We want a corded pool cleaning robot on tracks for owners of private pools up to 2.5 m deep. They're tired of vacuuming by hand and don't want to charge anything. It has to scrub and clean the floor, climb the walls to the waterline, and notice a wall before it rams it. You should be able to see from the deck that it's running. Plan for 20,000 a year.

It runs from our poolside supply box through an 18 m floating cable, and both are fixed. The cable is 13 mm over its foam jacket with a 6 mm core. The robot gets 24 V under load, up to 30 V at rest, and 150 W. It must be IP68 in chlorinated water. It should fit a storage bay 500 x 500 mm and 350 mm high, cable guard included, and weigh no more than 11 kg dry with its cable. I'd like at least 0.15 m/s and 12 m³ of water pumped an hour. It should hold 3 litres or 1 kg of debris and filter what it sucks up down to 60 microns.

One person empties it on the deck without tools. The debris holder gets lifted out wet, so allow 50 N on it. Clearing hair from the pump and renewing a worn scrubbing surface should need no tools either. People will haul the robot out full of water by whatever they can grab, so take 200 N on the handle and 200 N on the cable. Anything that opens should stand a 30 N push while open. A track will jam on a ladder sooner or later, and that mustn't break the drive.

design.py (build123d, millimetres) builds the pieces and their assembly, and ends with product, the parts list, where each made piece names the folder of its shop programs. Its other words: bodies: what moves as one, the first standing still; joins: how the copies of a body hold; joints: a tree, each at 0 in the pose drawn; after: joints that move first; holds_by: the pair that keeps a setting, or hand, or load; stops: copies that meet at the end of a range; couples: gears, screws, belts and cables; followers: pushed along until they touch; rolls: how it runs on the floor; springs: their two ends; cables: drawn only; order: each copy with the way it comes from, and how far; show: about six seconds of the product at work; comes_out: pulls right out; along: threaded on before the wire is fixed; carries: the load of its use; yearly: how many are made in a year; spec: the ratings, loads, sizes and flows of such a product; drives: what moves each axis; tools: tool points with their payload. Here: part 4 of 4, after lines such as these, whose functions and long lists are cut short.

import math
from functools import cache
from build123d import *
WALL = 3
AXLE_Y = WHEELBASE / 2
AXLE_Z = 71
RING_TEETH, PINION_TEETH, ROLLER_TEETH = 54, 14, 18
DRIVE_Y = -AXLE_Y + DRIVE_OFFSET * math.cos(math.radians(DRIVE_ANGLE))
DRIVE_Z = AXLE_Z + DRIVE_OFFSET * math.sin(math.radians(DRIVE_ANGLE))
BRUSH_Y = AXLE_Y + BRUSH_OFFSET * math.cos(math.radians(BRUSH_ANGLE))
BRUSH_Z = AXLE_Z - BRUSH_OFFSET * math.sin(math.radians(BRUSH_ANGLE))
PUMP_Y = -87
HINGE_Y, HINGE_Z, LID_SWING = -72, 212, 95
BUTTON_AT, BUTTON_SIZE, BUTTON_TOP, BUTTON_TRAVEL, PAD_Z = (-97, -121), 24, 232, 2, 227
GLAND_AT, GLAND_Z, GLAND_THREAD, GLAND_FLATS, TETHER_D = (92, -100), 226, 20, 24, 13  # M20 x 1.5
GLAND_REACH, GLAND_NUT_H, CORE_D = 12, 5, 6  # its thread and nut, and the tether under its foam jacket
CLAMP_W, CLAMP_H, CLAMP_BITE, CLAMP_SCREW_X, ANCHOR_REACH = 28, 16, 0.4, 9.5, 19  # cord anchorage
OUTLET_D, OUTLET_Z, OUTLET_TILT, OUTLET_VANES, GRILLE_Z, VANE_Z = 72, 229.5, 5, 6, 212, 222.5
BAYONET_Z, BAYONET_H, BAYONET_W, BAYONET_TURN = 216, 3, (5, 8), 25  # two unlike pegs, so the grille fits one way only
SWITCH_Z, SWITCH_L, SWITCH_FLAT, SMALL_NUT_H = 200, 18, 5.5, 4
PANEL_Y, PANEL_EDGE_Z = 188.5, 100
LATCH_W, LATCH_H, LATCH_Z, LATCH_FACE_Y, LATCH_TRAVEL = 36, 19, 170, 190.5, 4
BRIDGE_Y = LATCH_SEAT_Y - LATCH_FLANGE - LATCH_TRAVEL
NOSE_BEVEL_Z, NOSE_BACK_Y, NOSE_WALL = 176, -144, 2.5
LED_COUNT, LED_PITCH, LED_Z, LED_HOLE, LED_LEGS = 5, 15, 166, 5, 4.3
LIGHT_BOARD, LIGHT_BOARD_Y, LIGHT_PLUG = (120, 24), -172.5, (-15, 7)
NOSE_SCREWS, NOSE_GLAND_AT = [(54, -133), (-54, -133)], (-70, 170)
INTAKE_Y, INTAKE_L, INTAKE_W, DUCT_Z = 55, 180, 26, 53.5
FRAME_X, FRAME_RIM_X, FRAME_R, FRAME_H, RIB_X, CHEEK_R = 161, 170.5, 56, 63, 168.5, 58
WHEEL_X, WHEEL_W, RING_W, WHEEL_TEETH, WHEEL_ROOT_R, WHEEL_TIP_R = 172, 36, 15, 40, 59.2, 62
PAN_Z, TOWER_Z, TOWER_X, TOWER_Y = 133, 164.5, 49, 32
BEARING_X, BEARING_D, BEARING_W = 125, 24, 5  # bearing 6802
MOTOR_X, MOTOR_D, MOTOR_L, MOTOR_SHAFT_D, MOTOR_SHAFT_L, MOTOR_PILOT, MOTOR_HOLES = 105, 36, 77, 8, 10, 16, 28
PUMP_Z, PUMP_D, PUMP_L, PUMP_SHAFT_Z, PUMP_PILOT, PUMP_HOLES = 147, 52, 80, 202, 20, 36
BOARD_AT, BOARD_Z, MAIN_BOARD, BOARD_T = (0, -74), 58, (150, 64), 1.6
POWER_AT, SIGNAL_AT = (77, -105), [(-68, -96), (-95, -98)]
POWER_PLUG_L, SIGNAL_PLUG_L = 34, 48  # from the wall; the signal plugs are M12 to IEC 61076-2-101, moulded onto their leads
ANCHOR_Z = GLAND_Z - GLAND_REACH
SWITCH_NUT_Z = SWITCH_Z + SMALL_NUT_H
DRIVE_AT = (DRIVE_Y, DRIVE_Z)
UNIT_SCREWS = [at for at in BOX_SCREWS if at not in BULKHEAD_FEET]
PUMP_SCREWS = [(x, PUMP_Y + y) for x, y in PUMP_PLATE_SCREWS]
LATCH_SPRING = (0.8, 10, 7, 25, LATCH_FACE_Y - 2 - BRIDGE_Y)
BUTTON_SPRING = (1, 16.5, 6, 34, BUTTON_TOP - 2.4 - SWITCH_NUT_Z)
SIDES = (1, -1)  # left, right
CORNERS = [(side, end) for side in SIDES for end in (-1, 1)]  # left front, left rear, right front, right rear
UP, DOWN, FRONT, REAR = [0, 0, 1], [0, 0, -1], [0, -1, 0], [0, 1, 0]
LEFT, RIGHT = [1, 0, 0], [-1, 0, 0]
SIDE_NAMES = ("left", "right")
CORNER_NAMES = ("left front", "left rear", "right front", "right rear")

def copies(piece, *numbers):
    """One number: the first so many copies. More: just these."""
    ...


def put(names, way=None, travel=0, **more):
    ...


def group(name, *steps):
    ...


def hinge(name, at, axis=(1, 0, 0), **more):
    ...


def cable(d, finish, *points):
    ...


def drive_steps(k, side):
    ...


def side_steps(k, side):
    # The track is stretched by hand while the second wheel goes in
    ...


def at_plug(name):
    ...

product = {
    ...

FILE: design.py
    "joints": [
        *(hinge(f"{name} wheel", (side * (WHEEL_X + RING_W), end * AXLE_Y, AXLE_Z)) for name, (side, end) in zip(CORNER_NAMES, CORNERS)),
        *(hinge(f"{name} brush", (side * FRAME_X, end * BRUSH_Y, BRUSH_Z)) for name, (side, end) in zip(CORNER_NAMES, CORNERS)),
        *(hinge(f"{name} drive", (side * BEARING_X, *DRIVE_AT)) for name, side in zip(SIDE_NAMES, SIDES)),
        hinge("impeller", (0, PUMP_Y, PUMP_Z), UP),
        # The latch holds the lid shut; fully open, it leans past centre on its stops
        hinge("lid", (0, HINGE_Y, HINGE_Z), range=[0, LID_SWING], after={"latch": LATCH_TRAVEL}, holds_by="hand"),
        {"name": "latch", "type": "slide", "on": "frame", "moves": "latch", "at": [0, PANEL_Y, LATCH_Z], "axis": FRONT, "range": [0, LATCH_TRAVEL]},
        {"name": "button", "type": "slide", "on": "frame", "moves": "button", "at": [*BUTTON_AT, PAD_Z], "axis": DOWN, "range": [0, BUTTON_TRAVEL]},
        {"name": "plunger", "type": "slide", "on": "frame", "moves": "plunger", "at": [*BUTTON_AT, SWITCH_Z], "axis": DOWN, "range": [0, BUTTON_TRAVEL]},
        {"name": "basket", "type": "slide", "on": "frame", "moves": "basket", "at": [0, INTAKE_Y, DUCT_Z], "axis": UP, "range": [0, 230], "comes_out": True,
         "holds_by": "hand", "after": {"latch": LATCH_TRAVEL, "lid": LID_SWING}}],
    "stops": [
        {"joint": "lid", "at": LID_SWING, "between": ["Lid-1", "Top trim-1"]},
        {"joint": "latch", "at": 0, "between": ["Latch-1", "Rear cover-1"]}, {"joint": "latch", "at": LATCH_TRAVEL, "between": ["Latch-1", "Latch bridge-1"]},
        {"joint": "button", "at": 0, "between": ["Button-1", "Top cover-1"]},
        {"joint": "plunger", "at": BUTTON_TRAVEL, "between": ["Switch plunger-1", "Switch-1"]},
        {"joint": "basket", "at": 0, "between": ["Basket-1", "Chassis-1"]}],
    "couples": [
        *({"follows": f"{name} drive", "drive": f"{name} front wheel", "ratio": RING_TEETH / PINION_TEETH, "between": [f"Drive gear-{k}", f"Wheel-{2 * k - 1}"]}
          for k, name in enumerate(SIDE_NAMES, 1)),
        *({"follows": f"{name} rear wheel", "drive": f"{name} front wheel", "between": [f"Wheel-{2 * k}", f"Wheel-{2 * k - 1}"], "belt": f"Track-{k}"}
          for k, name in enumerate(SIDE_NAMES, 1)),
        *({"follows": f"{name} brush", "drive": f"{name} wheel", "ratio": RING_TEETH / ROLLER_TEETH, "between": [f"Roller gear-{k}", f"Wheel-{k}"]}
          for k, name in enumerate(CORNER_NAMES, 1))],
    "followers": [{"joint": "plunger", "between": ["Switch plunger-1", "Button-1"], "toward": -1}],
    "drives": [
        *({"joint": f"{name} front wheel", "by": [f"Gearmotor-{k}", f"Gearmotor shaft-{k}"], "rated": 1.7, "peak": 5, "speed": 155}
          for k, name in enumerate(SIDE_NAMES, 1)),
        {"joint": "impeller", "by": ["Pump motor-1", "Pump motor shaft-1"], "rated": 0.17, "peak": 0.23, "speed": 17100}],
    "tools": [{"on": "Basket-1", "at": [0, INTAKE_Y, DUCT_Z], "payload_kg": 1}],
    "springs": [
        {"copy": "Latch spring-1", "from": ["frame", [0, BRIDGE_Y, LATCH_Z]], "to": ["latch", [0, BRIDGE_Y + LATCH_SPRING[-1], LATCH_Z]]},
        {"copy": "Button spring-1", "from": ["frame", [*BUTTON_AT, SWITCH_NUT_Z]], "to": ["button", [*BUTTON_AT, SWITCH_NUT_Z + BUTTON_SPRING[-1]]]}],
    # The poolside box is left out; its switch is the stop and cuts all drives. It gives 29 V, 30 at most, to make good the drop in the tether.
    # Rails: 24 V under load and the box's full voltage at rest, 6.3 A, by tether, power plug and socket to J1,
    # and on by fuse F1 (5 A) to the pump and F2 (3 A) to the rest; 5 V, 0.12 A from U1 for controller and encoders, and by the resetting fuse F3
    # for the light unit and the switch's light; 3.3 V, 1 mA from U6 for the tilt sensor U5.
    # Left gearmotor and encoder: bridge U3 (3.6 A, limited to 1.8 A, which gives the peak torque), J2. Right: bridge U4, J3.
    # Pump: switch Q1 (3.3 A) with shunt R1, J4; comparator U7 limits its mean draw to 4.5 A, its peak torque at speed, and cuts it at 70 C in the box (R20).
    # The controller starts the pump with the tracks at rest, and stops it when they stall, so the supply's 6.3 A suffice.
    # Lights and pulsed infrared sensor (the smoked window passes infrared): J5, first signal socket. On/off switch and its light: J6, second signal socket.
    # There are no brakes.
    "cables": [
        cable(TETHER_D, "#c4c4c0 rubber", ((*GLAND_AT, ANCHOR_Z), UP), ((*GLAND_AT, 338), UP)),
        # Below the gland the tether runs on without its foam jacket, through the cord clamp; its plug is wired on after threading.
        # Leads from the hood and from the unit's top lie in loops, so that each can be lifted to reach the plugs.
        cable(CORE_D, "#c4c4c0 rubber", ((*GLAND_AT, ANCHOR_Z), DOWN), ((*GLAND_AT, ANCHOR_Z - CLAMP_H), DOWN), ((89, -89, 180), (-0.3, 1, -0.5)),
              ((86, -70, 180), (-0.1, 1, 0.5)), ((74, -53, 187), (-1, 0.5, 0.3)), ((44, -63, 206), (-0.5, -1, 0.4)), ((46, -99, 202), (0.9, -1, -0.5)),
              ((*POWER_AT, PAN_Z + POWER_PLUG_L), DOWN)),
        cable(5, "red rubber", ((*POWER_AT, PAN_Z - 10), DOWN), ((84, -88, 103), (0.4, 1, -0.1)), ((90, -59, 111), (-0.3, 1, 0.1)),
              ((70, -43, 110), RIGHT), ((51, -52, 102), (-0.7, -0.9, -1)), ((58, -74, 79), (1, -0.2, -0.9)), at_plug("J1")),
        cable(4, "black rubber", ((MOTOR_X - MOTOR_L + 12, DRIVE_Y + MOTOR_D / 2 - 0.4, DRIVE_Z), REAR), at_plug("J2")),
        cable(4, "black rubber", ((MOTOR_L - MOTOR_X - 12, DRIVE_Y + MOTOR_D / 2 - 0.4, DRIVE_Z), REAR), at_plug("J3")),
        cable(4, "red rubber", ((0, PUMP_Y + PUMP_D / 2 - 0.4, 98), REAR), ((7, -44, 110), (0.5, 0.2, 1)), ((27, -44, 123), LEFT), ((43, -46, 104), DOWN),
              at_plug("J4")),
        cable(4, "grey rubber", ((*SIGNAL_AT[0], PAN_Z - 10), DOWN), ((-70, -79, 104), (0, 1, -0.2)), ((-49, -42, 120), (1, 0.1, 0.1)),
              ((-16, -54, 100), (0.7, -0.1, -1)), at_plug("J5")),
        cable(3, "grey rubber", ((*SIGNAL_AT[1], PAN_Z - 10), DOWN), ((-99, -86, 110), (-0.2, 1, -0.1)), ((-88, -44, 105), LEFT),
              ((-69, -61, 94), (-0.2, -1, -0.2)), at_plug("J6")),
        cable(4, "black rubber", ((LIGHT_PLUG[0], LIGHT_BOARD_Y + BOARD_T, LED_Z + LIGHT_PLUG[1]), REAR), ((-43, -160, 158), (-1, -0.7, 0)),
              ((NOSE_GLAND_AT[0], NOSE_BACK_Y - 5, NOSE_GLAND_AT[1]), REAR), ((NOSE_GLAND_AT[0], NOSE_BACK_Y + 17, NOSE_GLAND_AT[1]), REAR),
              ((-53, -97, 191), (0.2, 1, 0.5)), ((-43, -60, 203), (-0.4, 1, 0.8)), ((-77, -46, 199), (-1, -0.6, -0.7)), ((-82, -85, 199), (1, -1, 0)),
              ((*SIGNAL_AT[0], PAN_Z + SIGNAL_PLUG_L), DOWN)),
        cable(4, "black rubber", ((*BUTTON_AT, SWITCH_Z - WALL - SWITCH_L), DOWN), ((-104, -122, 146), (0.3, 0.4, -1)), ((-93, -113, 137), (1, 0.7, 0)),
              ((-80, -107, 145), (0.6, 0.1, 1)), ((-76, -116, 192), (-0.8, 0.7, 1)), ((-88, -104, 195), (-1, 1, -0.6)),
              ((*SIGNAL_AT[1], PAN_Z + SIGNAL_PLUG_L), DOWN))],
    "order": [
        put("Chassis-1"), put(copies("Drain flap", 2) + copies("Skirt strip", 2), DOWN, 20), put(copies("Centre support", 2), DOWN, 90),
        put(copies("Support screw", 4), UP, 70),
        group("drive unit", put("Unit bottom-1"), put("Desiccant bag-1", UP, 80), put("Main board-1", UP, 70), put(copies("Board screw", 4), UP, 70),
              *drive_steps(1, 1), *drive_steps(2, -1), put("Cord seal-1", UP, 10),
              group("pump", put("Unit top-1"),
                    put(["Large gasket-1", *copies("Small gasket", 2)], UP, 10),
                    put(["Power socket-1", *copies("Signal socket", 2)], UP, 20),
                    put(["Large nut-1", *copies("Small nut", 2)], DOWN, 20),
                    group("pump motor", put(["Pump motor-1", "Pump motor shaft-1"]), put("Seal carrier-1", UP, 60), put("Pump plate-1", UP, 60),
                          put(copies("Pump motor screw", 2), UP, 15), put("Carrier O-ring-1", UP, 45), put("Pump seal-1", UP, 40), put("Pump seal-2", UP, 40)),
                    put("@pump motor", DOWN, 90), put(copies("Pump plate screw", len(PUMP_SCREWS)), DOWN, 50)),
              put("@pump", UP, 60), put(copies("Unit screw", len(UNIT_SCREWS)), UP, 25),
              put("Impeller-1", UP, 25), put("Impeller screw-1", UP, 15),
              put("Bulkhead-1", REAR, 25), put(copies("Bulkhead foot screw", 3), UP, 110),
              put("Flow guide-1", UP, 110), put(copies("Guide screw", 2), UP, 45), put(copies("Bulkhead screw", 2), REAR, 20), put(copies("Float", 2), UP, 35)),
        # The plugs hang on the hood's leads, and go in while the hood is held above its place
        put("@drive unit", UP, 135), put(copies("Foot screw", 4), DOWN, 35), put(["Power plug-1", *copies("Signal plug", 2)], UP, 20),
        group("rear", put("Rear cover-1"), put("Latch-1", FRONT, 35), put("Latch spring-1", FRONT, 35), put("Latch bridge-1", FRONT, 20),
              put(copies("Bridge screw", 2), FRONT, 20)),
        put("@rear", REAR, 45), put(copies("Rear screw", 4), FRONT, 25),
        put(["Left side cover-1", "Right side cover-1"], UP, 40), put(copies("Side screw", 6), DOWN, 130),
        group("filter", put("Basket-1"), put("End mesh-1", path=[[0, 4, 0], [0, 0, 160]]), put("End mesh-2", path=[[0, -6, 0], [0, 0, 160]]),
              put("Side mesh-1", path=[[-3, 0, 0], [0, 0, 160]]),
              put("Side mesh-2", path=[[3, 0, 0], [0, 0, 160]]), put("Inlet flap-1", UP, 135),
              group("filter cover", put("Basket cover-1"), put(copies("Top mesh", 2), DOWN, 30), put("Basket handle-1", UP, 10),
                    put(copies("Basket screw", 2), DOWN, 20)), put("@filter cover", UP, 30)),
        put("Fine filter-1", path=[[0, 12, 0], [0, 0, 190]]), put("@filter", UP, 190),
        group("hood", put("Front cover-1"),
              group("light unit", put("Light window-1"),
                    group("mask", put("Light mask-1"), group("lights", put("Light board-1"), put(copies("Status LED", LED_COUNT), FRONT, 10)),
                          put("@lights", REAR, 45), put(copies("Light board screw", 2), REAR, 40)),
                    put("@mask", REAR, 45),
                    group("light back", put("Light back-1"), put("Small gasket-3", REAR, 10), put("Lead gland-1", REAR, 15), put("Small nut-3", FRONT, 12)),
                    put("@light back", REAR, 12)),
              put("@light unit", UP, 60), put(copies("Light screw", 2), UP, 55), put(["Switch-1", "Switch plunger-1"], DOWN, 90), put("Small nut-4", UP, 15),
              put("Button spring-1", UP, 15), put("Button-1", UP, 30),
              group("top", put("Top cover-1"), put("Handle cover-1", DOWN, 15), put(copies("Handle screw", 3), DOWN, 20),
                    put("Large nut-2", DOWN, 25), put("Cable gland-1", UP, 20), put("Cord anchor-1", DOWN, 30), put("Anchor screw-1", DOWN, 30),
                    put("Cord clamp-1", path=[[0, 4, 0], [0, 0, -30]]), put(copies("Clamp screw", 2), REAR, 20),
                    put("Lid-1", DOWN, 90), put("Top trim-1", DOWN, 40), put(copies("Trim screw", 4), DOWN, 15)),
              put("@top", UP, 90), put(copies("Hood screw", 4), DOWN, 90)),
        put("@hood", UP, 135, aside={"Latch-1": [0, -LATCH_TRAVEL, 0]}), put(copies("Front screw", 4), DOWN, 130),
        put("Outlet grille-1", UP, 30, turn={"at": [0, PUMP_Y, OUTLET_Z], "axis": UP, "angle": -BAYONET_TURN}),
        *side_steps(1, 1), *side_steps(2, -1)],
    "rolls": {"along": FRONT, "wheels": []},
    "show": [
        {"move": {"button": BUTTON_TRAVEL}, "seconds": 0.3}, {"move": {"button": 0}, "light": True, "seconds": 0.3},
        {"move": {"left front wheel": 360, "right front wheel": 360, "roll": 2 * math.pi * AXLE_Z, "impeller": 3600}, "seconds": 2.4, "steady": True},
        {"move": {"left front wheel": 0, "right front wheel": 0, "roll": 0, "impeller": 6120}, "seconds": 1.8, "steady": True},
        {"move": {"latch": LATCH_TRAVEL}, "seconds": 0.3}, {"move": {"lid": LID_SWING}, "seconds": 0.9}, {"move": {"basket": 200}, "seconds": 0.9}],
    "carries": [{"on": ["Basket-1"], "newtons": 50}],
    # Loads: lifted by the handle, or by the tether, while full of water; the push on the open lid that would tip it; a jammed track
    "spec": {"size": [420, 460, None], "grams": 9700, "volts": 24, "watts": 150, "ip": 68,
             "loads": [{"on": "Top cover-1", "newtons": 200, "way": UP, "at": [0, -182, 222]},
                       {"on": "Cord anchor-1", "newtons": 200, "way": UP, "at": [*GLAND_AT, ANCHOR_Z - CLAMP_H / 2]}, {"joint": "lid", "newtons": 30},
                       {"joint": "left drive", "newton_metres": 1.5}]},
}
